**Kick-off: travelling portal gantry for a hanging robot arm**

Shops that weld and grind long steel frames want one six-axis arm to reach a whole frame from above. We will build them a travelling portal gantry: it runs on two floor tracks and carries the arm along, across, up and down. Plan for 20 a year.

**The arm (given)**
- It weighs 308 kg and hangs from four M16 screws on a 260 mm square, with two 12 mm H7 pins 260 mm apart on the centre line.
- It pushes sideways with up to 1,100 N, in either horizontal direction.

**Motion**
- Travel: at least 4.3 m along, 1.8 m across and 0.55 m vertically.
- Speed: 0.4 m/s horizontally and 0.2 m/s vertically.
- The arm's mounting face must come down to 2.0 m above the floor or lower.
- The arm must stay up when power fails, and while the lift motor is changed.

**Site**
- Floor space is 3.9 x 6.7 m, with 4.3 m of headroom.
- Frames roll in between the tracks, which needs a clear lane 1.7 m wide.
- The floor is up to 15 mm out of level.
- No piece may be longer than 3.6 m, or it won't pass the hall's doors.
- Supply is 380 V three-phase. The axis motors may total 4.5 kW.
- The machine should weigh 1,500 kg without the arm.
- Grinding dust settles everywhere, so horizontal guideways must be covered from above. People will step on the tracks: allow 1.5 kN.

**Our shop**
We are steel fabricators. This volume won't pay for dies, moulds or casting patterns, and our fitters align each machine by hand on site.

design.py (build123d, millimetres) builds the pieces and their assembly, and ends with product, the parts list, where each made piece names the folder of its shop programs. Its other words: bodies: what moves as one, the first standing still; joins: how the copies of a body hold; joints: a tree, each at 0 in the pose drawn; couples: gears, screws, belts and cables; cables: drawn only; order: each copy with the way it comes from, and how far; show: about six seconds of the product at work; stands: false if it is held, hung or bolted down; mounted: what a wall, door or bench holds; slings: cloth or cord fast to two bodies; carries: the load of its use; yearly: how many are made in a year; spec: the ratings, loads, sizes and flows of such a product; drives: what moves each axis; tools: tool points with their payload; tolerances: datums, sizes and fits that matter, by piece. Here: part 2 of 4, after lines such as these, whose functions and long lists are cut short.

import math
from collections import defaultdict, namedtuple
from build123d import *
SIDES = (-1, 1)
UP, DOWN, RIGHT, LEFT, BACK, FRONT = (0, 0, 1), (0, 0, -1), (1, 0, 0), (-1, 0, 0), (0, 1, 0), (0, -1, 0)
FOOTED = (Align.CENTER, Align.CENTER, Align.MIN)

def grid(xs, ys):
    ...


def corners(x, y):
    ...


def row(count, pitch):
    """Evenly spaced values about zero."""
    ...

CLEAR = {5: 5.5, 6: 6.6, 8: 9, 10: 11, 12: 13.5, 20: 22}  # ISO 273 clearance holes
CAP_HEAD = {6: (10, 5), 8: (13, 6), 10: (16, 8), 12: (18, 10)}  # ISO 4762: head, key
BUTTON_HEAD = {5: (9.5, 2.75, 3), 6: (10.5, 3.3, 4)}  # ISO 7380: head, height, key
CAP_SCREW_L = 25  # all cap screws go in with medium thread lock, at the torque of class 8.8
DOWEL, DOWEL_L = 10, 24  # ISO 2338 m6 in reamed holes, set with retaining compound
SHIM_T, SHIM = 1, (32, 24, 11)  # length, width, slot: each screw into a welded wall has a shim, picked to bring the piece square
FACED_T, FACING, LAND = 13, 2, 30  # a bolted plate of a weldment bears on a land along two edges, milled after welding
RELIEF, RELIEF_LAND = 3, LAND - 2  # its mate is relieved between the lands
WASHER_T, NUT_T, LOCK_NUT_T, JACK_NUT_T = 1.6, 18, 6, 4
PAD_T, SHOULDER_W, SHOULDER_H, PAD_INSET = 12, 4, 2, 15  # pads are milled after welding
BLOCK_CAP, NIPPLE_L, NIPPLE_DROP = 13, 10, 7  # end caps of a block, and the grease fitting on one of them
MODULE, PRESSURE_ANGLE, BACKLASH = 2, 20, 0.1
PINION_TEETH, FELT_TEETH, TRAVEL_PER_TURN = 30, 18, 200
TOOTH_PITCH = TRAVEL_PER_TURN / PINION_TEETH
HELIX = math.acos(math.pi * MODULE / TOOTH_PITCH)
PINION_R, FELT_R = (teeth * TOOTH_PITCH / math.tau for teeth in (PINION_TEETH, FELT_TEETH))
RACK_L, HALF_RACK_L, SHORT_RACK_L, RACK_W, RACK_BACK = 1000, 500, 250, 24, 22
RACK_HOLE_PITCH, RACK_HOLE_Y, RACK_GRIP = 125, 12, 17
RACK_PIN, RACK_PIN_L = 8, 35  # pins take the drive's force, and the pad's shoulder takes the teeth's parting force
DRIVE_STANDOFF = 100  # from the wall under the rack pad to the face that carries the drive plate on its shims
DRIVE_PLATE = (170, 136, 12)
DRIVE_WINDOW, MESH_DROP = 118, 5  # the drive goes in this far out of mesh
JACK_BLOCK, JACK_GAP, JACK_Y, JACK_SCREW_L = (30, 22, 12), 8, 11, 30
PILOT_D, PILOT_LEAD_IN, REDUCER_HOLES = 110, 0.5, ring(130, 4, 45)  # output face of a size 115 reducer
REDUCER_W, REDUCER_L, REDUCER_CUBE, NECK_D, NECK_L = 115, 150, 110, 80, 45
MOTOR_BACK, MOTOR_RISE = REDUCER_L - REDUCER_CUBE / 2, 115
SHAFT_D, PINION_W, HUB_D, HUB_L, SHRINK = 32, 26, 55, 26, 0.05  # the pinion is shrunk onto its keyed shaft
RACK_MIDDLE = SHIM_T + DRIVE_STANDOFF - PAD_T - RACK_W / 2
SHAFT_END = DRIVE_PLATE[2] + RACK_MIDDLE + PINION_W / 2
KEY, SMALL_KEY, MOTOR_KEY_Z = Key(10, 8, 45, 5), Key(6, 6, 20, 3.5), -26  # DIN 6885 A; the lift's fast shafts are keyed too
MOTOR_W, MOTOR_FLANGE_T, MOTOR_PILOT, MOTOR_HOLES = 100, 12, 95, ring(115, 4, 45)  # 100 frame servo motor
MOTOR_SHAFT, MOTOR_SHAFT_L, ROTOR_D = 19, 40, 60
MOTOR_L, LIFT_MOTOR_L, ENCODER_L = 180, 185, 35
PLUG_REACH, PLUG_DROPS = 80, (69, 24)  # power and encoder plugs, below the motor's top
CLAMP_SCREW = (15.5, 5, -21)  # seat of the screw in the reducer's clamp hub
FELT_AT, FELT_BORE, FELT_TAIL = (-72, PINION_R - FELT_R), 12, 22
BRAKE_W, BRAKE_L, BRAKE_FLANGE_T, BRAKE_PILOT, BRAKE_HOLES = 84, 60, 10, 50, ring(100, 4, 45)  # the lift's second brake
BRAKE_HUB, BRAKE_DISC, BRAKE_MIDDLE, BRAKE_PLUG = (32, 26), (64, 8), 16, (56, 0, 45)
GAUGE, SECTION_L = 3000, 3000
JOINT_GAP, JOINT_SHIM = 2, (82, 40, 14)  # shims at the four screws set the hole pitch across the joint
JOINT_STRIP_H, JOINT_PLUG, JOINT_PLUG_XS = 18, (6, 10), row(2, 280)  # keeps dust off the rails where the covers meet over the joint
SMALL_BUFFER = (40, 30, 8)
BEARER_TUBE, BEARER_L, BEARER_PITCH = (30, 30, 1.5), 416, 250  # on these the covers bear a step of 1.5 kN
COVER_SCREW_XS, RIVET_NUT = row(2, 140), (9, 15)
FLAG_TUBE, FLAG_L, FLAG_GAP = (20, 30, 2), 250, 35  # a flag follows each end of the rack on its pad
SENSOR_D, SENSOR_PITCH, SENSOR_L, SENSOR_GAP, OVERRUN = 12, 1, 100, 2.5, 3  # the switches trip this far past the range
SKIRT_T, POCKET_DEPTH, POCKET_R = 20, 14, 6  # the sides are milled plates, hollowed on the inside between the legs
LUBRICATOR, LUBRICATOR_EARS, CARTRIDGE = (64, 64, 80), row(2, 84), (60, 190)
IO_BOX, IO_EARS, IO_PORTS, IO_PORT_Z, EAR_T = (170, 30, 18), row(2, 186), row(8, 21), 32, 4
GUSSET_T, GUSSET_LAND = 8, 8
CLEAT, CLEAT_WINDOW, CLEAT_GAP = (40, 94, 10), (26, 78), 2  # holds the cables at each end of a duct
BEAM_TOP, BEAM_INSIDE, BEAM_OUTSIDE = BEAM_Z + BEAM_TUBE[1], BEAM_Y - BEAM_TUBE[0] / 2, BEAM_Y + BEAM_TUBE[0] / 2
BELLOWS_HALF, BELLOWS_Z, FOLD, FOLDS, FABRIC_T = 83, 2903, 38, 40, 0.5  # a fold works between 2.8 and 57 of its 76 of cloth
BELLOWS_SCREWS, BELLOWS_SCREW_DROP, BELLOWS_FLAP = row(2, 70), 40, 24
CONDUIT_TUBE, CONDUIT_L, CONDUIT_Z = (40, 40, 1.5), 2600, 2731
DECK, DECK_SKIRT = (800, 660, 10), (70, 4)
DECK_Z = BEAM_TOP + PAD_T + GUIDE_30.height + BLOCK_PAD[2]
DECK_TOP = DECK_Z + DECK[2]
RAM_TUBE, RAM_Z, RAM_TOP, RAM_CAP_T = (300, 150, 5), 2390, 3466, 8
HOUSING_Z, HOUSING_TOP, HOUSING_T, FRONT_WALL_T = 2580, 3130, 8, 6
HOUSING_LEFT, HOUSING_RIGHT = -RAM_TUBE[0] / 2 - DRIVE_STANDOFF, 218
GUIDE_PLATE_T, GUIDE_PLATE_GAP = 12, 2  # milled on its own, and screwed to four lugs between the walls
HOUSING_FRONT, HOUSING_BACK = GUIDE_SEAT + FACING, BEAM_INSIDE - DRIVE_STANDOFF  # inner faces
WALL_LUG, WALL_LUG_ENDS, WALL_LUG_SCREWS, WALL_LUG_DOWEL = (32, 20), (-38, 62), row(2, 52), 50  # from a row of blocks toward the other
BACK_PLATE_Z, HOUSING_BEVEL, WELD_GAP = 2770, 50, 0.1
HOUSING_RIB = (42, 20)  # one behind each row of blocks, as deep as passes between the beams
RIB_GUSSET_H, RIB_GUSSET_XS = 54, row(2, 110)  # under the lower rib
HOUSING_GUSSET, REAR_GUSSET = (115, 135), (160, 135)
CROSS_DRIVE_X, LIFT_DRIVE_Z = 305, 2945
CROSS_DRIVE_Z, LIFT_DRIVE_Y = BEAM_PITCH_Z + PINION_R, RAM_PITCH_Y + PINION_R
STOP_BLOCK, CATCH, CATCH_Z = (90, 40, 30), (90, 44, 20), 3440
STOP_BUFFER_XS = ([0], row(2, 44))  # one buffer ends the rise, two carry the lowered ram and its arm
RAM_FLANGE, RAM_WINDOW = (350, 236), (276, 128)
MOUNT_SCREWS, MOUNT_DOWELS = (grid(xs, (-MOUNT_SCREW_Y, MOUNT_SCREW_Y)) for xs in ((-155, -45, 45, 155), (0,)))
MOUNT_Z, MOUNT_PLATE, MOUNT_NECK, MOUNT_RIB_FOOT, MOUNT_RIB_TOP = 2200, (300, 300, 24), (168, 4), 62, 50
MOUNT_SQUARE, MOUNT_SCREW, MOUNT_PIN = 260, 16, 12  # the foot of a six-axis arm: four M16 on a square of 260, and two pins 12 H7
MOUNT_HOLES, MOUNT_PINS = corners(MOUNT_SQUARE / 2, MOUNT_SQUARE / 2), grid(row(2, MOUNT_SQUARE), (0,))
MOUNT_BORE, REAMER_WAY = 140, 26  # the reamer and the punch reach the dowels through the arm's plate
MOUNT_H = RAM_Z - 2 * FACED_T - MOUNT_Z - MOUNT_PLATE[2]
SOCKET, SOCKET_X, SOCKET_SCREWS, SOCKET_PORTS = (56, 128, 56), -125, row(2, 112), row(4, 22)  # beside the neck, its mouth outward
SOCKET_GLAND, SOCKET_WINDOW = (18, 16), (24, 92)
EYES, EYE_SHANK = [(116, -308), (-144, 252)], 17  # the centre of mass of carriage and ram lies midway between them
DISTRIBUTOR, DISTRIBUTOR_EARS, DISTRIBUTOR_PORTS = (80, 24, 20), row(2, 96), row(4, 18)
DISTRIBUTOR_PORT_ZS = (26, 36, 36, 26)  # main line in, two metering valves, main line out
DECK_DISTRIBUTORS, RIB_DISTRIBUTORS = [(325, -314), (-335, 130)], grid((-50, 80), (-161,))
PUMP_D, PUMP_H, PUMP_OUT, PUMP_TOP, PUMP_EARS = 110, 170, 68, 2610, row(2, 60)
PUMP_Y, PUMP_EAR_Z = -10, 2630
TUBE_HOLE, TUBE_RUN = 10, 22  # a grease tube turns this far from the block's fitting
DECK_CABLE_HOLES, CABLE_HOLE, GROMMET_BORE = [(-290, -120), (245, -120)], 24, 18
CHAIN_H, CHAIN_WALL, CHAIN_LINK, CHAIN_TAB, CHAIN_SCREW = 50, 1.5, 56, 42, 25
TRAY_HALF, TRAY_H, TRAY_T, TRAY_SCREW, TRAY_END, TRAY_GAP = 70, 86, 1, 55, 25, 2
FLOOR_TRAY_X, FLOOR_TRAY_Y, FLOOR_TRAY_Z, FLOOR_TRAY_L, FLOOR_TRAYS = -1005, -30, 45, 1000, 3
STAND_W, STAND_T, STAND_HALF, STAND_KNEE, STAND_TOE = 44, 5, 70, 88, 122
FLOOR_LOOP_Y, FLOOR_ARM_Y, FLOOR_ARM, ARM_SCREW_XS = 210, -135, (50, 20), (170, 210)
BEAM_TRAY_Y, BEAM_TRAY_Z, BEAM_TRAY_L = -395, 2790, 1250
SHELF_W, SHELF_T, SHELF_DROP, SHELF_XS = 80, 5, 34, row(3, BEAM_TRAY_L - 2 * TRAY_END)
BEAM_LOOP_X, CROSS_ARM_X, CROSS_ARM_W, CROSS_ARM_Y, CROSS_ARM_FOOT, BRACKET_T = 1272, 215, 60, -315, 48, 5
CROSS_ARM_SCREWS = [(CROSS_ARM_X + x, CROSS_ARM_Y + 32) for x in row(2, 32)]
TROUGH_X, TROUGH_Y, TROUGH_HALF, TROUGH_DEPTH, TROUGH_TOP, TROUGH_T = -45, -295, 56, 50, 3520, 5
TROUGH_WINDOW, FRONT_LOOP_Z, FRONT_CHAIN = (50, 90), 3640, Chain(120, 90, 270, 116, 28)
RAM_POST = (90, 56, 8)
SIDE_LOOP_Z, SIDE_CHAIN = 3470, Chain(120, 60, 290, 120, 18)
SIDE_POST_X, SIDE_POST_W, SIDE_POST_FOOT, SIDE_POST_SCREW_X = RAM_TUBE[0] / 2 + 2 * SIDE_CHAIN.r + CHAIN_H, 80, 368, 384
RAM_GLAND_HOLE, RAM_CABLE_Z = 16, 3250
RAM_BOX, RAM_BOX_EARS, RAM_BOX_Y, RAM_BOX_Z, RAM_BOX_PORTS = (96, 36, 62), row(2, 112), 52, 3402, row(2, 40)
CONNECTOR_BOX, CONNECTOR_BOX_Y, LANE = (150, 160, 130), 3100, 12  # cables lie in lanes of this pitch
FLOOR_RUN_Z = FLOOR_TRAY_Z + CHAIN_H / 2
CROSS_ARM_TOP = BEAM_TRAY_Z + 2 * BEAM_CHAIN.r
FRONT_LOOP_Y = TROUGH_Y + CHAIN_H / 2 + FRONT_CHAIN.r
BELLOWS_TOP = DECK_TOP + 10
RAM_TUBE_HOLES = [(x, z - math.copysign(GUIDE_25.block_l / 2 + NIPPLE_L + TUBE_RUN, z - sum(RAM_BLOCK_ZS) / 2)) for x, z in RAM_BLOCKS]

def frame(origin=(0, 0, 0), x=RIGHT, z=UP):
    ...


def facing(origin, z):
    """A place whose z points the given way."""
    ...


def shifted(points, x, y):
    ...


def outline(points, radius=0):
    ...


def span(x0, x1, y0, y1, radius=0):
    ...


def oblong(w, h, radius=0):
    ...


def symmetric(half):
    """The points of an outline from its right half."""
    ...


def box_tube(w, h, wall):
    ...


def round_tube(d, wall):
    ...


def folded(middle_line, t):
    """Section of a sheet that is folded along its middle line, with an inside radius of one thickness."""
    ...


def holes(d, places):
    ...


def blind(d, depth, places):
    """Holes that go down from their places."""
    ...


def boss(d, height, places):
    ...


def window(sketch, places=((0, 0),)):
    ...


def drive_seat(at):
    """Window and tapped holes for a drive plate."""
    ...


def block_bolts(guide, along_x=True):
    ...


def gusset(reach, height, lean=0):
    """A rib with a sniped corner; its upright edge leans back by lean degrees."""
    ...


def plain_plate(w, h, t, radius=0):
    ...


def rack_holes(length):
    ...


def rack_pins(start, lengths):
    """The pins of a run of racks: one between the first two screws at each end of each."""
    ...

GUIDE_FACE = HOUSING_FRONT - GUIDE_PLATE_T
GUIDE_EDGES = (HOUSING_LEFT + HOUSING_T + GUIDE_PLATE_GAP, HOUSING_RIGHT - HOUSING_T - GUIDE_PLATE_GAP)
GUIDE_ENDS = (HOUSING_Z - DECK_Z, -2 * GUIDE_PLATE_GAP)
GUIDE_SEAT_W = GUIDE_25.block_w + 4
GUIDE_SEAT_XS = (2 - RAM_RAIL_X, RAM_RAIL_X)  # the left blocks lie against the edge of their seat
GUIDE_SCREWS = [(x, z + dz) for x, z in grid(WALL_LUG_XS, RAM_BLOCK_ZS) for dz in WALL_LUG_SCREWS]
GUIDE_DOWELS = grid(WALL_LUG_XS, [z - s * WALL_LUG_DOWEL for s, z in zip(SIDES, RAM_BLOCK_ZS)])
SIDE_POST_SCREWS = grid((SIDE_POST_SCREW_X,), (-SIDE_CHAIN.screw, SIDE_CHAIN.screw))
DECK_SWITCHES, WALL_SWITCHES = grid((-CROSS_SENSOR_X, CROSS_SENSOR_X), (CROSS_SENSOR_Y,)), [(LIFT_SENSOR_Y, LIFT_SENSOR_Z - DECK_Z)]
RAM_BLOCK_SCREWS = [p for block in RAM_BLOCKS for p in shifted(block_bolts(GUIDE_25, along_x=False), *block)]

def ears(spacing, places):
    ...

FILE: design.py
def make_guide_plate():
    """Front of the ram's housing, with the blocks' seats in its face z = 0; heights count from the deck's underside."""
    with BuildPart() as plate:
        extrude(span(*GUIDE_EDGES, *GUIDE_ENDS, 3), amount=GUIDE_PLATE_T)
        for x in GUIDE_SEAT_XS:
            extrude(span(x - GUIDE_SEAT_W / 2, x + GUIDE_SEAT_W / 2, *GUIDE_ENDS), amount=FACING, mode=Mode.SUBTRACT)
        for d, places in ((CLEAR[8], RAM_BLOCK_SCREWS), (CLEAR[10], GUIDE_SCREWS), (DOWEL, GUIDE_DOWELS), (TUBE_HOLE + 4, RAM_TUBE_HOLES)):
            holes(d, shifted(places, 0, -DECK_Z))
    return plate.part


def make_front_wall():
    return plain_plate(HOUSING_RIGHT - HOUSING_LEFT, HOUSING_TOP - DECK_TOP, FRONT_WALL_T)


WALL_LOW, WALL_HIGH = HOUSING_Z + 3 - DECK_Z, HOUSING_TOP - 3 - DECK_Z
HOUSING_SIDE = [(GUIDE_FACE, WALL_LOW), (HOUSING_BACK - HOUSING_BEVEL, WALL_LOW), (HOUSING_BACK, WALL_LOW + HOUSING_BEVEL),
                (HOUSING_BACK, WALL_HIGH), (GUIDE_FACE, WALL_HIGH)]


def make_left_wall():
    with BuildPart() as wall:
        extrude(outline(HOUSING_SIDE), amount=HOUSING_T)
        drive_seat(Pos(LIFT_DRIVE_Y, LIFT_DRIVE_Z - DECK_Z) * Rot(0, 0, 90))
        holes(SENSOR_D, WALL_SWITCHES)
        holes(6, ears(PUMP_EARS, [(PUMP_Y, PUMP_EAR_Z - DECK_Z)]))
    return wall.part


def make_right_wall():
    with BuildPart() as wall:
        extrude(outline(HOUSING_SIDE), amount=HOUSING_T)
        holes(SENSOR_D, WALL_SWITCHES)
    return wall.part


def make_back_wall():
    """Seen from behind. Its wing under the deck carries the cross drive."""
    low, top, wing = BACK_PLATE_Z - DECK_Z, HOUSING_TOP - DECK_Z, -DECK[0] / 2 + 2
    with BuildPart() as wall:
        extrude(outline([(wing, low), (-HOUSING_LEFT, low), (-HOUSING_LEFT, top), (-HOUSING_RIGHT, top), (-HOUSING_RIGHT, 0), (wing, 0)]), amount=HOUSING_T)
        window(span(-HOUSING_RIGHT + 60, -HOUSING_LEFT - 50, low + 45, -45, 30))  # gives the welding torch a way in
        drive_seat(Pos(-CROSS_DRIVE_X, CROSS_DRIVE_Z - DECK_Z) * Rot(0, 0, 180))
    return wall.part


def make_housing_gusset():
    return gusset(*HOUSING_GUSSET)


def make_rear_gusset():
    return gusset(*REAR_GUSSET)


def make_housing_rib():
    """The lower one carries two grease distributors."""
    depth, t = HOUSING_RIB
    with BuildPart() as rib:
        extrude(span(*GUIDE_EDGES, GUIDE_FACE - depth, GUIDE_FACE), amount=t)
        holes(5, ears(DISTRIBUTOR_EARS, RIB_DISTRIBUTORS))
    return rib.part


def make_rib_gusset():
    return gusset(HOUSING_RIB[0], RIB_GUSSET_H)


def lug_plate(t, screw, pin):
    with BuildPart() as plate:
        extrude(span(-WALL_LUG[0] / 2, WALL_LUG[0] / 2, *WALL_LUG_ENDS), amount=t)
        holes(screw, grid((0,), WALL_LUG_SCREWS))
        holes(pin, [(0, WALL_LUG_DOWEL)])
    return plate.part


def make_wall_lug():
    return lug_plate(WALL_LUG[1], 10, DOWEL)


def make_ram_shim():
    return lug_plate(SHIM_T, CLEAR[12], CLEAR[12])


STOP_BUFFER_Y = 23  # from the guide plate


def make_stop_block():
    """Lies with y = 0 on the guide plate."""
    w, depth, h = STOP_BLOCK
    with BuildPart() as block:
        extrude(span(-w / 2, w / 2, 0, depth), amount=h / 2, both=True)
        holes(SMALL_BUFFER[2], [(x, STOP_BUFFER_Y) for xs in STOP_BUFFER_XS for x in xs])
    return block.part


# ================================================================ ram and mount
RAM_L, RAM_MIDDLE = RAM_TOP - RAM_Z, (RAM_TOP + RAM_Z) / 2
SIDE_TAB_Z = SIDE_LOOP_Z - SIDE_CHAIN.moving - CHAIN_SCREW
RAM_POST_Y = FRONT_LOOP_Y + FRONT_CHAIN.r + CHAIN_H / 2
FRONT_TAB_Z = FRONT_LOOP_Z - FRONT_CHAIN.moving - CHAIN_SCREW


def make_ram_tube():
    w, _, wall = RAM_TUBE
    with BuildPart() as tube:
        extrude(box_tube(*RAM_TUBE), amount=RAM_L / 2, both=True)
        blind(5, 2 * wall, [facing((w / 2, s * SIDE_CHAIN.screw, SIDE_TAB_Z - RAM_MIDDLE), RIGHT) for s in SIDES])
        blind(CABLE_HOLE, 2 * wall, [facing((w / 2, 0, RAM_CABLE_Z - RAM_MIDDLE), RIGHT)])
        for d, zs in ((5, RAM_BOX_EARS), (RAM_GLAND_HOLE, RAM_BOX_PORTS)):
            blind(d, 2 * wall, [facing((-w / 2, RAM_BOX_Y, RAM_BOX_Z + z - RAM_MIDDLE), LEFT) for z in zs])
    return tube.part


def make_ram_cap():
    with BuildPart() as cap:
        extrude(oblong(*RAM_TUBE[:2], 2 * RAM_TUBE[2]), amount=RAM_CAP_T)
        window(oblong(60, 36, 12), [(TROUGH_X, RAM_POST_Y - CHAIN_H / 2)])  # cable entry
    return cap.part


def make_ram_post():
    w, h, t = RAM_POST
    with BuildPart() as post:
        extrude(span(-w / 2, w / 2, 0, h), amount=t)
        holes(5, grid((-FRONT_CHAIN.screw, FRONT_CHAIN.screw), (FRONT_TAB_Z - RAM_TOP - RAM_CAP_T,)))
    return post.part


def make_ram_catch():
    return plain_plate(*CATCH)


def make_ram_flange():
    """Its lands are z = 0."""
    length, w = RAM_FLANGE
    with BuildPart() as flange:
        extrude(oblong(length, w, 6), amount=FACED_T)
        extrude(oblong(length, w - 2 * LAND), amount=-FACING)
        window(oblong(*RAM_WINDOW, 8))
        holes(CLEAR[12], MOUNT_SCREWS)
        holes(DOWEL, MOUNT_DOWELS)
    return flange.part


def make_mount_top():
    length, w = RAM_FLANGE
    with BuildPart() as plate:
        extrude(oblong(length, w, 6), amount=FACED_T)
        extrude(Pos(0, 0, FACED_T) * oblong(length, w - 2 * RELIEF_LAND), amount=-RELIEF, mode=Mode.SUBTRACT)
        window(oblong(*SOCKET_WINDOW, 6), [(SOCKET_X, 0)])
        holes(MOUNT_BORE, [(0, 0)])
        holes(12, MOUNT_SCREWS)
        holes(DOWEL, MOUNT_DOWELS)
        holes(CLEAR[6], grid((SOCKET_X,), SOCKET_SCREWS))
    return plate.part


def make_mount_neck():
    with BuildPart() as neck:
        extrude(round_tube(*MOUNT_NECK), amount=MOUNT_H / 2, both=True)
    return neck.part


def make_mount_rib():
    foot, land = MOUNT_RIB_FOOT, GUSSET_LAND
    with BuildPart() as rib:
        extrude(outline([(land, 0), (foot, 0), (foot, land), (MOUNT_RIB_TOP, MOUNT_H), (land, MOUNT_H), (0, MOUNT_H - land), (0, land)]), amount=GUSSET_T)
    return rib.part


def make_robot_mount():
    """The arm hangs on the face z = 0."""
    with BuildPart() as plate:
        extrude(oblong(*MOUNT_PLATE[:2], 20), amount=MOUNT_PLATE[2])
        holes(MOUNT_BORE, [(0, 0)])
        holes(REAMER_WAY, MOUNT_DOWELS)
        holes(MOUNT_SCREW, MOUNT_HOLES)
        holes(MOUNT_PIN, MOUNT_PINS)
    return plate.part


# ================================================================ trays and brackets of the cable chains
def tray_screws(length):
    return corners(TRAY_SCREW, length / 2 - TRAY_END)


def tray(length):
    """The chain lies on z = 0."""
    x = TRAY_HALF - TRAY_T / 2
    with BuildPart() as trough:
        extrude(Plane.XZ * folded(symmetric([(x, TRAY_H), (x, -TRAY_T / 2)]), TRAY_T), amount=(length - TRAY_GAP) / 2, both=True)
        holes(CLEAR[5] + 1, tray_screws(length))
    return trough.part


def make_floor_tray():
    return tray(FLOOR_TRAY_L)


def make_beam_tray():
    return tray(BEAM_TRAY_L)


def make_tray_stand():
    t = STAND_T
    with BuildPart() as stand:
        line = symmetric([(STAND_TOE, t / 2), (STAND_KNEE, t / 2), (STAND_HALF, FLOOR_TRAY_Z - TRAY_T - t / 2)])
        extrude(Plane.XZ * folded(line, t), amount=STAND_W / 2, both=True)
        holes(5, grid((-TRAY_SCREW, TRAY_SCREW), (0,)))
        holes(CLEAR[6], grid((10 - STAND_TOE, STAND_TOE - 10), (0,)))  # for anchors
    return stand.part


def make_tray_shelf():
    """Its origin is on the beam's face, under the tray."""
    t, middle = SHELF_T, BEAM_TRAY_Y + BEAM_OUTSIDE
    with BuildPart() as shelf:
        extrude(Plane.YZ * folded([(-t / 2, -SHELF_DROP), (-t / 2, -t / 2), (middle - TRAY_HALF, -t / 2)], t), amount=SHELF_W / 2, both=True)
        holes(5, shifted(corners(TRAY_END, TRAY_SCREW), 0, middle))
    return shelf.part


ARM_CHAIN_X = FLOOR_TRAY_X + GAUGE / 2
ARM_ENDS = (ARM_SCREW_XS[0] - 18, ARM_CHAIN_X + TRAY_SCREW + 12)


def make_floor_chain_arm():
    with BuildPart() as arm:
        extrude(span(*ARM_ENDS, -FLOOR_ARM[0] / 2, FLOOR_ARM[0] / 2), amount=FLOOR_ARM[1])
        holes(CLEAR[6], grid(ARM_SCREW_XS, (0,)))
        holes(5, grid((ARM_CHAIN_X - TRAY_SCREW, ARM_CHAIN_X + TRAY_SCREW), (0,)))
    return arm.part


def make_beam_chain_arm():
    """Stands on the deck at z = 0; y counts from the ram's axis."""
    t, top = BRACKET_T, CROSS_ARM_TOP - DECK_TOP
    with BuildPart() as arm:
        line = [(CROSS_ARM_Y + CROSS_ARM_FOOT, t / 2), (CROSS_ARM_Y, t / 2), (CROSS_ARM_Y, top - t / 2), (BEAM_TRAY_Y - TRAY_HALF, top - t / 2)]
        extrude(Plane.YZ * folded(line, t), amount=CROSS_ARM_W / 2, both=True)
        holes(CLEAR[6], shifted(CROSS_ARM_SCREWS, -CROSS_ARM_X, 0))
        holes(5, [(0, BEAM_TRAY_Y + s * TRAY_SCREW) for s in SIDES])
    return arm.part


TROUGH_TAB_Z = FRONT_LOOP_Z - FRONT_CHAIN.fixed - CHAIN_SCREW
SIDE_POST_TAB_Z = SIDE_LOOP_Z - SIDE_CHAIN.fixed - CHAIN_SCREW


def make_chain_trough():
    """Stands on the deck at z = 0; the chain lies against y = 0."""
    t = TROUGH_T
    with BuildPart() as trough:
        extrude(folded(symmetric([(TROUGH_HALF - t / 2, TROUGH_DEPTH), (TROUGH_HALF - t / 2, -t / 2)]), t), amount=TROUGH_TOP - DECK_TOP)
        holes(5, [facing((s * FRONT_CHAIN.screw, 0, TROUGH_TAB_Z - DECK_TOP), BACK) for s in SIDES])
        window(oblong(*TROUGH_WINDOW, 15), [frame((0, 0, CROSS_ARM_TOP + CHAIN_H / 2 + 10 - DECK_TOP), z=FRONT)])
    return trough.part


def make_side_chain_post():
    """Stands on the deck at z = 0; x counts from the ram's axis."""
    t = BRACKET_T
    with BuildPart() as post:
        line = [(SIDE_POST_FOOT, t / 2), (SIDE_POST_X + t / 2, t / 2), (SIDE_POST_X + t / 2, SIDE_POST_TAB_Z + CHAIN_SCREW - DECK_TOP)]
        extrude(Plane.XZ * folded(line, t), amount=SIDE_POST_W / 2, both=True)
        holes(CLEAR[6], SIDE_POST_SCREWS)
        holes(5, [facing((SIDE_POST_X, s * SIDE_CHAIN.screw, SIDE_POST_TAB_Z - DECK_TOP), RIGHT) for s in SIDES])
    return post.part


# ================================================================ bought: guides, racks and drives
def rail_section(guide, play=0):
    w, h = guide.w / 2 + play, guide.h + play
    return outline(symmetric([(w, -play), (w, 0.3 * h), (w - 4, 0.42 * h), (w - 4, 0.6 * h), (w, 0.75 * h), (w, h - 2), (w - 2, h)]))


def make_rail(guide):
    """The caps that close its counterbores are left out"""
    with BuildPart() as rail:
        extrude(Plane.YZ * rail_section(guide), amount=guide.count * guide.pitch / 2, both=True)
        with Locations(*[(x, 0, guide.h) for x in row(guide.count, guide.pitch)]):
            CounterBoreHole((guide.screw + 1) / 2, guide.bore / 2, guide.bore_depth)
    return rail.part


def make_guide_block(guide):
    """Its origin is on the rail's seat. Body, balls, end caps and seals are drawn as one solid with a running gap"""
    body = guide.body_w / 2
    with BuildPart() as block:
        extrude(Plane.YZ * span(-body, body, 6, guide.height - 1, 2), amount=guide.block_l / 2, both=True)
        extrude(Plane.YZ * span(-guide.block_w / 2, guide.block_w / 2, guide.height - guide.flange, guide.height), amount=guide.block_l / 2 - BLOCK_CAP, both=True)
        extrude(Plane.YZ * rail_section(guide, 0.06), amount=guide.block_l, both=True, mode=Mode.SUBTRACT)
        boss(7, NIPPLE_L, [facing((guide.block_l / 2, 0, guide.height - NIPPLE_DROP), RIGHT)])
        blind(guide.bolt, guide.tapped, [(x, y, guide.height) for x, y in block_bolts(guide)])
    return block.part


FLANK = math.tan(math.radians(PRESSURE_ANGLE)) / math.cos(HELIX)  # slope of a flank in the plane of rotation
TOOTH_HALF = TOOTH_PITCH / 4 - BACKLASH / 2


def make_rack(length):
    """The pitch line runs along +x, the teeth point to -y, the face z = RACK_W / 2 lies on the pad."""
    root, tip, skew = 1.25 * MODULE, -MODULE, RACK_W * math.tan(HELIX)
    flanks = [(-TOOTH_HALF - root * FLANK, root), (-TOOTH_HALF - tip * FLANK, tip), (TOOTH_HALF + tip * FLANK, tip), (TOOTH_HALF + root * FLANK, root)]
    edge = [p for i in range(-2, round(length / TOOTH_PITCH) + 2) for p in shifted(flanks, (i + 0.5) * TOOTH_PITCH - skew / 2, 0)]
    with BuildPart() as rack:
        section = Pos(0, 0, -RACK_W / 2) * outline([*edge, (edge[-1][0], RACK_BACK), (edge[0][0], RACK_BACK)])
        extrude(section, amount=math.hypot(RACK_W, skew), dir=Vector(skew, 0, RACK_W).normalized())
        split(bisect_by=Plane.YZ.offset(0.05), keep=Keep.TOP)
        split(bisect_by=Plane.YZ.offset(length - 0.05), keep=Keep.BOTTOM)
        with Locations(*[facing((length / 2 + x, RACK_HOLE_Y, -RACK_W / 2), DOWN) for x in rack_holes(length)]):
            CounterBoreHole(3.5, 5.5, RACK_W - RACK_GRIP)
        holes(RACK_PIN, grid(rack_pins(0, [length]), (RACK_HOLE_Y,)))
    return rack.part


def helical_teeth(teeth, width):
    """Involute teeth about z = 0, where one of them points to +y."""
    r, angle = teeth * TOOTH_PITCH / math.tau, math.atan(FLANK)
    base, root, tip = r * math.cos(angle), r - 1.25 * MODULE, r + MODULE
    twist = -width * math.tan(HELIX) / r

    def flank(tooth, side, radius):
        rolled = math.acos(min(base / radius, 1))
        a = math.pi / 2 - twist / 2 + tooth * math.tau / teeth + side * (TOOTH_HALF / r + FLANK - angle - math.tan(rolled) + rolled)
        return radius * math.cos(a), radius * math.sin(a)

    with BuildSketch(Plane.XY.offset(-width / 2)) as section:
        with BuildLine():
            for i in range(teeth):
                ThreePointArc(*[flank(i, -1, q) for q in (root, r, tip)])
                Line(flank(i, -1, tip), flank(i, 1, tip))
                ThreePointArc(*[flank(i, 1, q) for q in (tip, r, root)])
                Line(flank(i, 1, root), flank(i + 1, -1, root))
        make_face()
    return Solid.extrude_linear_with_rotation(section.sketch.face(), (0, 0, 0), (0, 0, width), math.degrees(twist))


KEY_AT = Pos(0, SHAFT_D / 2 - KEY.sunk, SHAFT_END - (PINION_W + HUB_L) / 2)
MOTOR_KEY_AT, BRAKE_KEY_AT = (Pos(0, MOTOR_SHAFT / 2 - SMALL_KEY.sunk, z) for z in (MOTOR_KEY_Z, BRAKE_MIDDLE))


def keyway(key, shaft_d):
    """Section of a hub's keyway, toward +y."""
    return span(-key.w / 2, key.w / 2, 0, shaft_d / 2 - key.sunk + key.h + 0.3)


def make_pinion():
    wheel = helical_teeth(PINION_TEETH, PINION_W)
    with BuildPart() as pinion:
        add(wheel)
        boss(HUB_D, HUB_L, [(0, 0, -PINION_W / 2 - HUB_L)])
        holes(SHAFT_D - SHRINK, [(0, 0)])
        window(keyway(KEY, SHAFT_D))
    return pinion.part


def make_felt_pinion():
    wheel = helical_teeth(FELT_TEETH, RACK_W)
    with BuildPart() as pinion:
        add(wheel)
        holes(FELT_BORE + 0.1, [(0, 0)])
    return pinion.part


def make_felt_axle():
    """Grease goes in at its tail and out into the felt; the bore for it is left out"""
    shoulder = RACK_MIDDLE - RACK_W / 2 - 0.1
    with BuildPart() as axle:
        with BuildSketch():
            RegularPolygon(17 / 2, 6, major_radius=False)
        extrude(amount=shoulder)
        boss(FELT_BORE, RACK_W + 0.2, [(0, 0, shoulder)])
        boss(18, 1.5, [(0, 0, shoulder + RACK_W + 0.2)])
        boss(10, DRIVE_PLATE[2], [facing((0, 0, 0), DOWN)])
        boss(7, FELT_TAIL, [facing((0, 0, 0), DOWN)])
    return axle.part


def key_outline(key, tight=0):
    with BuildSketch(Plane.XZ) as shape:
        SlotOverall(key.l, key.w - tight, rotation=90)
    return shape.sketch


def key_seat(key, at):
    """P9, in a shaft."""
    extrude(at * key_outline(key, 0.03), amount=key.h, dir=BACK, mode=Mode.SUBTRACT)


def make_key(size):
    with BuildPart() as key:
        extrude(key_outline(size), amount=size.h, dir=BACK)
    return key.part


MOTOR_SEAT = frame((0, MOTOR_RISE, -MOTOR_BACK), z=BACK)
TAIL = Pos(0, 0, -MOTOR_RISE - REDUCER_CUBE / 2) * Rot(0, 180, 0)  # the brake's seat, from the motor's
TAIL_END = BRAKE_MIDDLE + BRAKE_HUB[1] / 2
BEVEL = (20, 35)
THREAD_DEPTH = 16


def make_reducer(braked=False):
    """Right-angle planetary reducer. Its origin is the middle of the output flange; the motor stands on +y, and a brake on -y."""
    with BuildPart() as case:
        extrude(oblong(REDUCER_W, REDUCER_W, 8), amount=-20)
        boss(PILOT_D - 0.02, 10, [(0, 0, 0)])
        boss(NECK_D, NECK_L, [(0, 0, 0)])
        boss(REDUCER_CUBE - 2, MOTOR_BACK, [facing((0, 0, 0), DOWN)])
        extrude(Pos(0, 0, -REDUCER_L) * oblong(REDUCER_CUBE, REDUCER_CUBE, 12), amount=REDUCER_CUBE)
        boss(90, MOTOR_RISE, [MOTOR_SEAT * Pos(0, 0, -MOTOR_RISE)])
        extrude(MOTOR_SEAT * oblong(MOTOR_W, MOTOR_W, 6), amount=-20)
        blind(SHAFT_D + 0.06, NECK_L + MOTOR_BACK, [(0, 0, NECK_L)])
        blind(2 * BEVEL[1] + 4, 2 * BEVEL[1], [(0, 0, BEVEL[1] + 0.1 - MOTOR_BACK), MOTOR_SEAT * Pos(0, 0, BEVEL[1] + 0.1 - MOTOR_RISE)])
        for d, depth in ((MOTOR_PILOT, 4), (54, 42.1), (25.06, MOTOR_RISE)):
            blind(d, depth, [MOTOR_SEAT])
        blind(12, MOTOR_W / 2, [MOTOR_SEAT * facing((CLAMP_SCREW[0], MOTOR_W / 2, CLAMP_SCREW[2]), BACK)])
        blind(8, THREAD_DEPTH, REDUCER_HOLES)
        blind(8, THREAD_DEPTH, [MOTOR_SEAT * Pos(*p) for p in MOTOR_HOLES])
        if braked:
            for d, depth in ((BRAKE_PILOT, 4), (MOTOR_SHAFT + 0.06, REDUCER_CUBE / 2)):
                blind(d, depth, [MOTOR_SEAT * TAIL])
            blind(6, THREAD_DEPTH + 2, [MOTOR_SEAT * TAIL * Pos(*p) for p in BRAKE_HOLES])
    return case.part


def make_reducer_output():
    with BuildPart() as shaft:
        with Locations((0, 0, BEVEL[0] - MOTOR_BACK)):
            Cone(BEVEL[0] - 0.3, BEVEL[1] - 0.3, BEVEL[1] - BEVEL[0], align=FOOTED)
        boss(SHAFT_D, SHAFT_END + MOTOR_BACK - BEVEL[1], [(0, 0, BEVEL[1] - MOTOR_BACK)])
        chamfer(shaft.edges().sort_by(Axis.Z)[-1], 1)
        key_seat(KEY, KEY_AT)
    return shaft.part


def make_reducer_input(braked=False):
    """Clamp hub and bevel pinion; its origin is that of the motor. For a brake it has a keyway, and a keyed second end."""
    x, y, z = CLAMP_SCREW
    with BuildPart() as hub:
        with Locations((0, 0, BEVEL[0] - MOTOR_RISE)):
            Cone(BEVEL[0] - 0.3, BEVEL[1] - 0.3, BEVEL[1] - BEVEL[0], align=FOOTED)
        boss(25, MOTOR_RISE - BEVEL[1] - 42, [(0, 0, BEVEL[1] - MOTOR_RISE)])
        boss(48, 30, [(0, 0, -42)])
        blind(MOTOR_SHAFT, MOTOR_SHAFT_L + 0.5, [(0, 0, 0)])
        extrude(span(0, 30, -0.75, 0.75), amount=-MOTOR_SHAFT_L, mode=Mode.SUBTRACT)
        holes(6, [facing((x, 0, z), BACK)])
        blind(CLEAR[6], 30, [facing((x, 30, z), BACK)])
        blind(11, 30, [facing((x, y + 30, z), BACK)])
        if braked:
            extrude(keyway(SMALL_KEY, MOTOR_SHAFT), amount=-MOTOR_SHAFT_L, mode=Mode.SUBTRACT)
            boss(MOTOR_SHAFT, REDUCER_CUBE / 2 + BEVEL[1] + TAIL_END, [TAIL * Pos(0, 0, -REDUCER_CUBE / 2 - BEVEL[1])])
            chamfer(hub.edges().sort_by(Axis.Z)[0], 1)
            key_seat(SMALL_KEY, TAIL * BRAKE_KEY_AT)
    return hub.part


def make_motor(length):
    """Stator, brake and encoder, with their two plugs on +x."""
    with BuildPart() as motor:
        extrude(oblong(MOTOR_W, MOTOR_W, 6), amount=length - ENCODER_L)
        with BuildSketch(Plane.XY.offset(MOTOR_FLANGE_T)), Locations(*corners(MOTOR_W / 2, MOTOR_W / 2)):
            RectangleRounded(37, 37, 8)
        extrude(amount=length, mode=Mode.SUBTRACT)
        boss(MOTOR_W - 14, length, [(0, 0, 0)])
        boss(MOTOR_W - 4, 10, [(0, 0, length - 10)])
        boss(MOTOR_PILOT - 0.02, 3, [facing((0, 0, 0), DOWN)])
        for d, drop in zip((24, 18), PLUG_DROPS):
            boss(d, PLUG_REACH, [facing((0, 0, length - drop), RIGHT)])
        holes(CLEAR[8], MOTOR_HOLES)
        blind(MOTOR_SHAFT + 0.06, length, [(0, 0, length - 15)])
        blind(ROTOR_D + 1, length - 99.8, [(0, 0, length - 74.9)])
    return motor.part


def make_motor_rotor(length, keyed=False):
    with BuildPart() as rotor:
        boss(MOTOR_SHAFT, length - 16 + MOTOR_SHAFT_L, [(0, 0, -MOTOR_SHAFT_L)])
        chamfer(rotor.edges().sort_by(Axis.Z)[0], 1)
        boss(ROTOR_D, length - 100, [(0, 0, 25)])
        if keyed:
            key_seat(SMALL_KEY, MOTOR_KEY_AT)
    return rotor.part


def make_safety_brake():
    """Flange, coil and plug. The springs and the armature that grip the disc are drawn as part of it, released"""
    with BuildPart() as brake:
        extrude(oblong(BRAKE_W, BRAKE_W, 6), amount=BRAKE_FLANGE_T)
        boss(BRAKE_W - 2, BRAKE_L, [(0, 0, 0)])
        boss(BRAKE_PILOT - 0.02, 3, [facing((0, 0, 0), DOWN)])
        boss(15, 20, [facing(BRAKE_PLUG, LEFT)])
        holes(CLEAR[6], BRAKE_HOLES)
        blind(BRAKE_HUB[0] + 1, BRAKE_L, [(0, 0, TAIL_END + 2)])
        with Locations((0, 0, BRAKE_MIDDLE)):
            Cylinder(BRAKE_DISC[0] / 2 + 1, BRAKE_DISC[1] + 0.3, mode=Mode.SUBTRACT)
    return brake.part


def make_safety_brake_disc():
    with BuildPart() as disc:
        with Locations((0, 0, BRAKE_MIDDLE)):
            for d, length in (BRAKE_HUB, BRAKE_DISC):
                Cylinder(d / 2, length)
        holes(MOTOR_SHAFT - 0.02, [(0, 0)])
        window(keyway(SMALL_KEY, MOTOR_SHAFT))
    return disc.part


# ================================================================ bought: chains, bellows, switches and fittings
def chain_tabs(chain, inside):
    """Middle of the two screws on each end tab, as (x, y of the face that is screwed down, way to the heads)."""
    moving = (chain.r - CHAIN_H / 2, 1) if inside else (chain.r + CHAIN_H / 2, -1)
    return [(chain.fixed + CHAIN_SCREW, -chain.r - CHAIN_H / 2, 1), (chain.moving + CHAIN_SCREW, *moving)]


def make_cable_chain(chain, inside):
    """The loop turns about z, both legs run to +x. The links' pivots are drawn as a thin wall that bends; the lids that open,
    the dividers and the tie combs of the end brackets are left out"""
    def band(h):
        with BuildSketch() as side:
            with BuildLine():
                Line((chain.fixed, -chain.r), (0, -chain.r))
                ThreePointArc((0, -chain.r), (-chain.r, 0), (0, chain.r))
                Line((0, chain.r), (chain.moving, chain.r))
            trace(line_width=h)
        return side.sketch

    turn = round(math.pi * chain.r / CHAIN_LINK)
    joints = [Pos(i * CHAIN_LINK, s * chain.r) for s, leg in zip(SIDES, (chain.fixed, chain.moving)) for i in range(int((leg - 15) / CHAIN_LINK) + 1)]
    joints += [Rot(0, 0, 180 * i / turn) * Pos(0, chain.r) for i in range(1, turn)]
    with BuildPart() as links:
        extrude(band(CHAIN_H), amount=chain.w / 2, both=True)
        extrude(band(CHAIN_H - 2 * CHAIN_WALL), amount=chain.w / 2 - CHAIN_WALL, both=True, mode=Mode.SUBTRACT)
        with Locations(*joints):
            Box(2, CHAIN_H + 2, chain.w - 16, mode=Mode.SUBTRACT)
        holes(8, joints)
        for x, y, way in chain_tabs(chain, inside):
            tab = span(x - CHAIN_SCREW, x - CHAIN_SCREW + CHAIN_TAB, *sorted((y, y + way * CHAIN_WALL)))
            extrude(tab, amount=chain.screw + 9, both=True)
            blind(CLEAR[5], CHAIN_WALL, [facing((x, y, s * chain.screw), (0, -way, 0)) for s in SIDES])
    return links.part


def make_bellows(length):
    """Folded rail cover from the beam's cap at x = 0 to the deck at x = length; its top is z = 0."""
    pitch, flap = (length - 2) / FOLDS / 2, DECK_TOP - BELLOWS_TOP
    depth, wall = math.sqrt(FOLD ** 2 - pitch ** 2), min(FABRIC_T * FOLD / pitch, 4)

    def hoop(x, inset):
        """The inner folds are cut back to clear the beam."""
        y, z, low = BELLOWS_HALF - inset, -inset, BELLOWS_Z - BELLOWS_TOP + 0.8 * inset
        return Plane.YZ.offset(x) * outline([(y - wall, low), (y, low), (y, z), (-y, z), (-y, low), (wall - y, low), (wall - y, z - wall), (y - wall, z - wall)])

    with BuildPart() as bellows:
        loft([hoop(1 + i * pitch, (depth - wall) * (i % 2)).face() for i in range(2 * FOLDS + 1)], ruled=True)
        extrude(Plane.YZ * span(-BELLOWS_HALF, BELLOWS_HALF, BEAM_TOP + 1 - BELLOWS_TOP, 0), amount=1)
        extrude(Plane.YZ.offset(length) * span(-BELLOWS_HALF, BELLOWS_HALF, flap, 0), amount=-1)
        extrude(Pos(0, 0, flap) * span(length, length + BELLOWS_FLAP, -50, 50), amount=1)
        screws = [facing((0, y, -BELLOWS_SCREW_DROP), RIGHT) for y in BELLOWS_SCREWS]
        boss(10, 6, screws)
        blind(5, 6, [at * Pos(0, 0, 6) for at in screws])
        holes(CLEAR[5], grid((length + BELLOWS_FLAP / 2,), BELLOWS_SCREWS))
    return bellows.part


def make_buffer(size):
    d, h, stud = size
    with BuildPart() as buffer:
        boss(d, h, [(0, 0, 0)])
        fillet(buffer.edges().sort_by(Axis.Z)[-1], d / 6)
        boss(stud, 10, [(0, 0, -10)])
    return buffer.part


def make_limit_switch():
    """Inductive, M12 x 1; it senses at z = 0."""
    with BuildPart() as switch:
        boss(SENSOR_D, SENSOR_L - 8, [(0, 0, 0)])
        boss(10, SENSOR_L, [(0, 0, 0)])
    return switch.part


def ported_block(size, spacing, ports, port_d, port_z):
    with BuildPart() as block:
        extrude(oblong(*size[:2], 3), amount=size[2])
        extrude(oblong(spacing[1] * 2 + 14, size[1], 3), amount=EAR_T)
        boss(port_d, port_z, grid(ports, (0,)))
        holes(CLEAR[5], grid(spacing, (0,)))
    return block.part


def make_io_box():
    """Eight coded M12 sockets with their plugs."""
    return ported_block(IO_BOX, IO_EARS, IO_PORTS, 15, IO_PORT_Z)


def make_grease_distributor():
    """The main line runs through it, and feeds two metering valves side by side."""
    bar = ported_block(DISTRIBUTOR, DISTRIBUTOR_EARS, DISTRIBUTOR_PORTS, 9, DISTRIBUTOR_PORT_ZS[0])
    with BuildPart() as distributor:
        add(bar)
        for x, z in zip(DISTRIBUTOR_PORTS[1:3], DISTRIBUTOR_PORT_ZS[1:3]):
            extrude(Pos(x, 0, DISTRIBUTOR[2]) * hexagon(13), amount=z - DISTRIBUTOR[2])
    return distributor.part


LUBRICATOR_PORTS = [(-LUBRICATOR[0] / 2 - 12, y, z) for y, z in ((0, 58), (-14, 24), (14, 24))]  # socket and two outlets


def make_lubricator():
    with BuildPart() as pump:
        extrude(oblong(*LUBRICATOR[:2], 10), amount=LUBRICATOR[2])
        extrude(oblong(36, 2 * LUBRICATOR_EARS[1] + 14, 6), amount=EAR_T)
        for d, port in zip((15, 9, 9), LUBRICATOR_PORTS):
            boss(d, 20, [facing(port, RIGHT)])
        holes(CLEAR[6], grid((0,), LUBRICATOR_EARS))
        blind(16, 14, [(0, 0, LUBRICATOR[2])])
    return pump.part


def make_grease_cartridge():
    with BuildPart() as cartridge:
        boss(*CARTRIDGE, [(0, 0, 0)])
        fillet(cartridge.edges().sort_by(Axis.Z)[-1], 6)
        boss(16, 12, [(0, 0, -12)])
    return cartridge.part


PUMP_PORTS = [(x, -PUMP_D / 2 - 12, -45) for x in (-16, 16)]  # socket and outlet

def make_grease_pump():
    """A pot with its lid at z = 0 and its bracket toward +x."""
    r, ear = PUMP_D / 2, PUMP_EAR_Z - PUMP_TOP
    with BuildPart() as pump:
        pot = outline([(0, 0), (r, 0), (r, -14), (r - 8, -14), (r - 8, -30), (r, -38), (r, 55 - PUMP_H), (r - 14, 14 - PUMP_H), (r - 32, -PUMP_H), (0, -PUMP_H)])
        revolve(Plane.XZ * pot, Axis.Z)
        extrude(Plane.XZ * span(0, PUMP_OUT, -95, -40), amount=25, both=True)
        extrude(Plane.XZ * span(PUMP_OUT - EAR_T, PUMP_OUT, -95, ear + 12), amount=PUMP_EARS[1] + 12, both=True)
        for d, port in zip((15, 9), PUMP_PORTS):
            boss(d, 30, [facing(port, BACK)])
        holes(CLEAR[6], [facing((0, y, ear), RIGHT) for y in PUMP_EARS])
    return pump.part


def make_lifting_eye():
    """DIN 580 M10."""
    with BuildPart() as eye:
        boss(25, 8, [(0, 0, 0)])
        boss(10, EYE_SHANK, [(0, 0, -EYE_SHANK)])
        with Locations(frame((0, 0, 22.5), z=FRONT)):
            Torus(17.5, 5)
    return eye.part


GREASE_SHANK, EARTH_LUG = SKIRT_T, (18, 0, 4)


def make_grease_nipple():
    """DIN 71412 head; the tube is pushed into the end of its shank."""
    with BuildPart() as nipple:
        extrude(hexagon(9), amount=3)
        boss(6, GREASE_SHANK, [(0, 0, -GREASE_SHANK)])
        boss(4.5, 7, [(0, 0, 0)])
        boss(6.5, 4, [(0, 0, 6)])
        chamfer(nipple.edges().sort_by(Axis.Z)[-1], 1.5)
    return nipple.part


def make_earth_stud():
    """Weld stud M6 with washers and nut; its ring lug points to +x."""
    with BuildPart() as stud:
        boss(12, 6, [(0, 0, 0)])
        extrude(hexagon(10), amount=11)
        boss(6, 14, [(0, 0, 0)])
        extrude(Plane.YZ * span(-3, 3, EARTH_LUG[2] - 3, EARTH_LUG[2] + 3, 2), amount=EARTH_LUG[0])
    return stud.part


def make_cable_cleat():
    """Its foot is on -x. Its screwed bar and the rubber insert that grips the cables are drawn as a plain frame"""
    with BuildPart() as cleat:
        extrude(oblong(*CLEAT[:2], 2), amount=CLEAT[2] / 2, both=True)
        window(oblong(*CLEAT_WINDOW, 4))
    return cleat.part


def make_grommet():
    """The ribs that grip its hole are drawn squeezed flat"""
    with BuildPart() as grommet:
        boss(CABLE_HOLE + 6, 2, [(0, 0, 0)])
        boss(CABLE_HOLE, DECK[2], [(0, 0, -DECK[2])])
        holes(GROMMET_BORE, [(0, 0)])
    return grommet.part


def make_tube_grommet():
    """Closes the deck round a grease tube. The lip that grips the tube is left out"""
    with BuildPart() as grommet:
        boss(TUBE_HOLE + 10, 2, [(0, 0, 0)])
        boss(TUBE_HOLE + 4, DECK[2], [(0, 0, -DECK[2])])
        holes(GREASE_TUBE + 1, [(0, 0)])
    return grommet.part


def make_joint_strip():
    """Sponge rubber, drawn squeezed to the gap between the joint's flanges. Its two plugs go into one of them."""
    with BuildPart() as strip:
        extrude(oblong(BEARER_L, JOINT_STRIP_H), amount=JOINT_GAP)
        boss(*JOINT_PLUG, [(x, 0, -JOINT_PLUG[1]) for x in JOINT_PLUG_XS])
    return strip.part


def make_conduit_bush():
    """The ribs that grip the tube are drawn squeezed flat"""
    w, h, wall = CONDUIT_TUBE
    with BuildPart() as bush:
        extrude(oblong(w - 1, h - 1, 2 * wall), amount=2)
        extrude(oblong(w - 2 * wall, h - 2 * wall, wall), amount=-12)
        window(oblong(w - 8, h - 8, 3))
    return bush.part


SOCKET_THREAD = 14


def make_arm_socket():
    """An angled housing that hangs under z = 0, with four cable glands on top and its mouth toward -x."""
    depth, length, h = SOCKET
    with BuildPart() as socket:
        extrude(oblong(depth, length, 5), amount=-h)
        boss(*SOCKET_GLAND, grid((0,), SOCKET_PORTS))
        extrude(Pos(-depth / 2, 0, -h / 2) * (Plane.YZ * oblong(length - 18, h - 18, 3)), amount=12, mode=Mode.SUBTRACT)
        blind(6, SOCKET_THREAD, grid((0,), SOCKET_SCREWS))
    return socket.part


def make_ram_terminal_box():
    """The chain's signal cable ends here; two glands reach into the ram."""
    with BuildPart() as box:
        extrude(oblong(*RAM_BOX[:2], 5), amount=RAM_BOX[2])
        extrude(oblong(2 * RAM_BOX_EARS[1] + 14, 24, 5), amount=EAR_T)
        boss(15, 12, [(x, 0, -12) for x in RAM_BOX_PORTS])
        holes(CLEAR[5], grid(RAM_BOX_EARS, (0,)))
    return box.part


def make_connector_box():
    """Strain relief toward the chain at y = 0; four hooded plugs from the cabinet and the arm's controller at the back."""
    w, depth, h = CONNECTOR_BOX
    with BuildPart() as box:
        extrude(span(-w / 2, w / 2, 12, depth, 6), amount=h)
        extrude(span(-w / 2 - 20, w / 2 + 20, 30, depth - 18, 6), amount=EAR_T)
        extrude(Pos(0, 0, h - 14) * span(-w / 2 - 2, w / 2 + 2, 10, depth + 2, 8), amount=14)
        extrude(Plane.XZ * span(-54, 54, FLOOR_RUN_Z - 20, FLOOR_RUN_Z + 20, 5), amount=-12)
        for x in row(4, 36):
            extrude(Plane.XZ.offset(-depth) * span(x - 14, x + 14, 25, 105, 5), amount=-30)
        holes(CLEAR[6], grid((-w / 2 - 11, w / 2 + 11), (45, depth - 33)))
    return box.part


# ================================================================ bought: fasteners
def hexagon(across):
    with BuildSketch() as shape:
        RegularPolygon(across / 2, 6, major_radius=False)
    return shape.sketch


def make_cap_screw(d, length):
    head, key = CAP_HEAD[d]
    with BuildPart() as screw:
        boss(head, d, [(0, 0, 0)])
        boss(d, length, [(0, 0, -length)])
        extrude(Pos(0, 0, d) * hexagon(key), amount=-0.55 * d, mode=Mode.SUBTRACT)
    return screw.part


def make_button_screw(d, length):
    head, height, key = BUTTON_HEAD[d]
    with BuildPart() as screw:
        Cone(head / 2, 0.7 * key, height, align=FOOTED)
        boss(d, length, [(0, 0, -length)])
        extrude(Pos(0, 0, height) * hexagon(key), amount=-0.6 * height, mode=Mode.SUBTRACT)
    return screw.part


def make_nut(d, across, height):
    with BuildPart() as nut:
        extrude(hexagon(across), amount=height)
        holes(d, [(0, 0)])
    return nut.part


def make_washer():
    with BuildPart() as washer:
        extrude(round_tube(16, 3.8), amount=WASHER_T)
    return washer.part


def make_dowel(d, length):
    with BuildPart() as pin:
        boss(d, length, [(0, 0, 0)])
        chamfer(pin.edges().filter_by(GeomType.CIRCLE), d / 10)
    return pin.part


def make_rivet_nut():
    """M6, flush with z = 0. Its thin head and the collar that it forms under the wall are left out"""
    d, length = RIVET_NUT
    with BuildPart() as nut:
        boss(d, length, [(0, 0, -length)])
        holes(6, [(0, 0)])
    return nut.part


# ================================================================ where the pieces go, and in which order
PLACES, JOINS, JOINTS, COUPLES, DRIVES, MOUNTED, SLINGS = defaultdict(list), [], [], [], [], [], []
BODIES = {"frame": [], "portal": [], "carriage": [], "ram": []}
ACROSS_X, ACROSS_Y = Plane.YZ.location, Plane.XZ.location  # upright plates that are thick toward +x and toward -y
BACK_X, BACK_Y = frame(x=FRONT, z=LEFT), frame(x=LEFT, z=BACK)  # the same, seen from the other side
HALF_TURN = {1: Location(), -1: Rot(0, 0, 180)}


def point(at, p=(0, 0, 0)):
    return [round(v, 3) for v in (at * Pos(*p)).position]


def heading(at, v):
    return [round(b - a, 5) for a, b in zip(at.position, (at * Pos(*v)).position)]


class Stage:
    """A sub-assembly: its place in the product, its body, and its steps of assembly."""

    def __init__(self, name, body, at=Location(), steps=None):
        self.name, self.body, self.at, self.steps = name, body, at, [] if steps is None else steps

    def within(self, at, body=None):
        """The same list of steps, worked from another place."""
        return Stage(self.name, body or self.body, self.at * at, self.steps)

    def aside(self, name, body=None):
        return Stage(f"{self.name} {name}", body or self.body, self.at)

    def copy(self, piece, at, body=None):
        PLACES[piece].append(self.at * at)
        name = f"{piece}-{len(PLACES[piece])}"
        BODIES.setdefault(body or self.body, []).append(name)
        return name

    def step(self, names, way=UP, travel=400, path=None):
        if path:
            self.steps.append({"put": names, "path": [heading(self.at, move) for move in path]})
        else:
            self.steps.append({"put": names, "from": heading(self.at, way), "travel": travel})
        return names

    def put(self, piece, places, way=UP, travel=400, path=None, body=None):
        return self.step([self.copy(piece, at, body) for at in places], way, travel, path)

    def one(self, piece, at, way=UP, travel=400, path=None, body=None):
        return self.put(piece, [at], way, travel, path, body)[0]

    def weld(self, piece, at, hosts, way=UP, travel=400):
        """MAG fillet welds to each of the hosts. Pads and lands are milled, and the weldment painted, before a screwed piece goes on."""
        name = self.one(piece, at, way, travel)
        JOINS.extend([name, host, "weld"] for host in hosts)
        return name

    def screw(self, piece, places, travel=40, body=None):
        """Fasteners go in along their own axes."""
        ways = defaultdict(list)
        for at in places:
            ways[tuple(heading(at, UP))].append(at)
        return [name for way, alike in ways.items() for name in self.put(piece, alike, way, travel, body=body)]

    def press(self, piece, places, host):
        JOINS.extend([name, host, "press"] for name in self.screw(piece, places))

    def take(self, other, way=UP, travel=600, path=None):
        self.steps.append({"group": other.name, "steps": other.steps})
        self.step(["@" + other.name], way, travel, path)


def level(points, z):
    return [Pos(x, y, z) for x, y in points]


M6, M8, M10, M12 = (f"Cap screw M{d}x{CAP_SCREW_L}" for d in CAP_HEAD)
SHORT_M6, SHORT_M8, SHORT_M10, LONG_M10 = (f"Cap screw {size}" for size in ("M6x20", "M8x16", "M10x20", "M10x30"))
JACK_M8 = f"Cap screw M8x{JACK_SCREW_L}"
BUTTONS = [f"Button screw {size} with thread lock" for size in ("M5x8", "M5x10", "M6x10", "M6x12", "M6x16")]
SHEET_M5, BUTTON_M5, SHEET_M6, BUTTON_M6, COVER_M6 = BUTTONS


def lay_rail(stage, piece, guide, at, way=UP):
    stage.one(piece, at, way)
    stage.screw(M8 if guide.screw == 8 else SHORT_M6, [at * Pos(x, 0, guide.h - guide.bore_depth) for x in row(guide.count, guide.pitch)])


def on_lane(lane, x):
    """A lane's origin is on the wall, at the rack's pitch line. This is the place of a pad on it."""
    return lane * Pos(x, RACK_HOLE_Y, 0) * Rot(0, 180, 0)


RACK_PIECES = {RACK_L: "Rack", HALF_RACK_L: "Half rack", SHORT_RACK_L: "Short rack"}


def lay_racks(stage, lane, start, lengths, pinion):
    """Each rack is set to the last one's pitch, screwed down and pinned. Gives the rack that the pinion stands on."""
    for length in lengths:
        name = stage.one(RACK_PIECES[length], lane * Pos(start, 0, -PAD_T - RACK_W / 2), heading(lane, DOWN), 100)
        stage.screw(M6, [on_lane(lane, start + length / 2 + x) * Pos(0, 0, PAD_T + RACK_GRIP) for x in rack_holes(length)])
        stage.press("Rack pin", [on_lane(lane, x) * Pos(0, 0, PAD_T + RACK_W - RACK_PIN_L) for x in rack_pins(start, [length])], name)
        if start < pinion:
            meshed = name
        start += length
    return meshed


ON_SEAT = frame((0, 0, FLAG_TUBE[1] / 2), x=BACK, z=RIGHT)  # a flag that lies along x on the face z = 0


def weld_earth_stud(stage, at, host):
    """A stud weld, kept free of paint. Gives the place of its lug."""
    stage.weld("Earth stud", at, [host], heading(at, UP), 60)
    return stage.at * at * facing(EARTH_LUG, RIGHT)


def fit_switch(stage, at, reach):
    """at: the face of the plate, with z outward; reach: how far in the switch senses. Gives the place of its plug."""
    stage.screw("Limit switch", [at * Pos(0, 0, -reach)], SENSOR_L)
    stage.screw("Switch nut", [at], SENSOR_L)
    return stage.at * at * Pos(0, 0, SENSOR_L - reach)


def fit_eared(stage, piece, at, screw, ears_at):
    stage.one(piece, at, heading(at, UP), 60)
    stage.screw(screw, [at * Pos(x, y, EAR_T) for x, y in ears_at])
    return stage.at * at


def fit_lubricator(stage, at):
    place = fit_eared(stage, "Lubricator", at, BUTTON_M6, grid((0,), LUBRICATOR_EARS))
    stage.screw("Grease cartridge", [at * Pos(0, 0, LUBRICATOR[2])])
    return [place * facing(port, LEFT) for port in LUBRICATOR_PORTS]


def fit_io_box(stage, piece, at):
    place = fit_eared(stage, piece, at, BUTTON_M5, grid(IO_EARS, (0,)))
    return [place * Pos(x, 0, IO_PORT_Z) for x in IO_PORTS]


def fit_distributor(stage, at):
    place = fit_eared(stage, "Grease distributor", at, BUTTON_M5, grid(DISTRIBUTOR_EARS, (0,)))
    return [place * Pos(x, 0, z) for x, z in zip(DISTRIBUTOR_PORTS, DISTRIBUTOR_PORT_ZS)]


def fit_shims(stage, piece, places):
    """Slotted shims that go in from the same side."""
    stage.put(piece, places, heading(places[0], RIGHT), (SHIM if piece == "Shim" else JOINT_SHIM)[0] + 2)


def fit_chain(stage, piece, chain, inside, at, moving_body, way):
    name = stage.one(piece, at, way)
    SLINGS.append([name, stage.body, moving_body])
    for (x, y, side), body in zip(chain_tabs(chain, inside), (stage.body, moving_body)):
        stage.screw(SHEET_M5, [at * facing((x, y + side * CHAIN_WALL, s * chain.screw), (0, side, 0)) for s in SIDES], 12, body)
    return stage.at * at


def drive_place(lane, x):
    return lane * Pos(x, -PINION_R, -DRIVE_STANDOFF - SHIM_T)


JACK_PLACE = frame((0, -DRIVE_PLATE[1] / 2 - JACK_GAP - JACK_BLOCK[2], SHIM_T), z=BACK)
INTO_MESH = [(0, -MESH_DROP, 0), (0, 0, -250)]
Drive = namedtuple("Drive", "power encoder felt brake")
MOTOR_TORQUE, LIFT_MOTOR_TORQUE, MOTOR_RPM, EFFICIENCY = 3.18, 4.77, 3000, 0.94  # N m, rated
REDUCER_PEAK = 390  # N m


def fit_key(stage, piece, at, shaft, body):
    JOINS.append([stage.one(piece, at, heading(at, BACK), 80, body=body), shaft, "press"])


def fit_safety_brake(stage, shaft, body):
    """A stage at the brake's seat. Gives the place of its plug."""
    fit_key(stage, "Small key", BRAKE_KEY_AT, shaft, body)
    _, disc = stage.step([stage.copy("Safety brake", Location()), stage.copy("Safety brake disc", Location(), body)], UP, 100)
    JOINS.append([disc, shaft, "press"])
    stage.screw(M6, level(BRAKE_HOLES, BRAKE_FLANGE_T), 80)
    return stage.at * facing(BRAKE_PLUG, RIGHT)
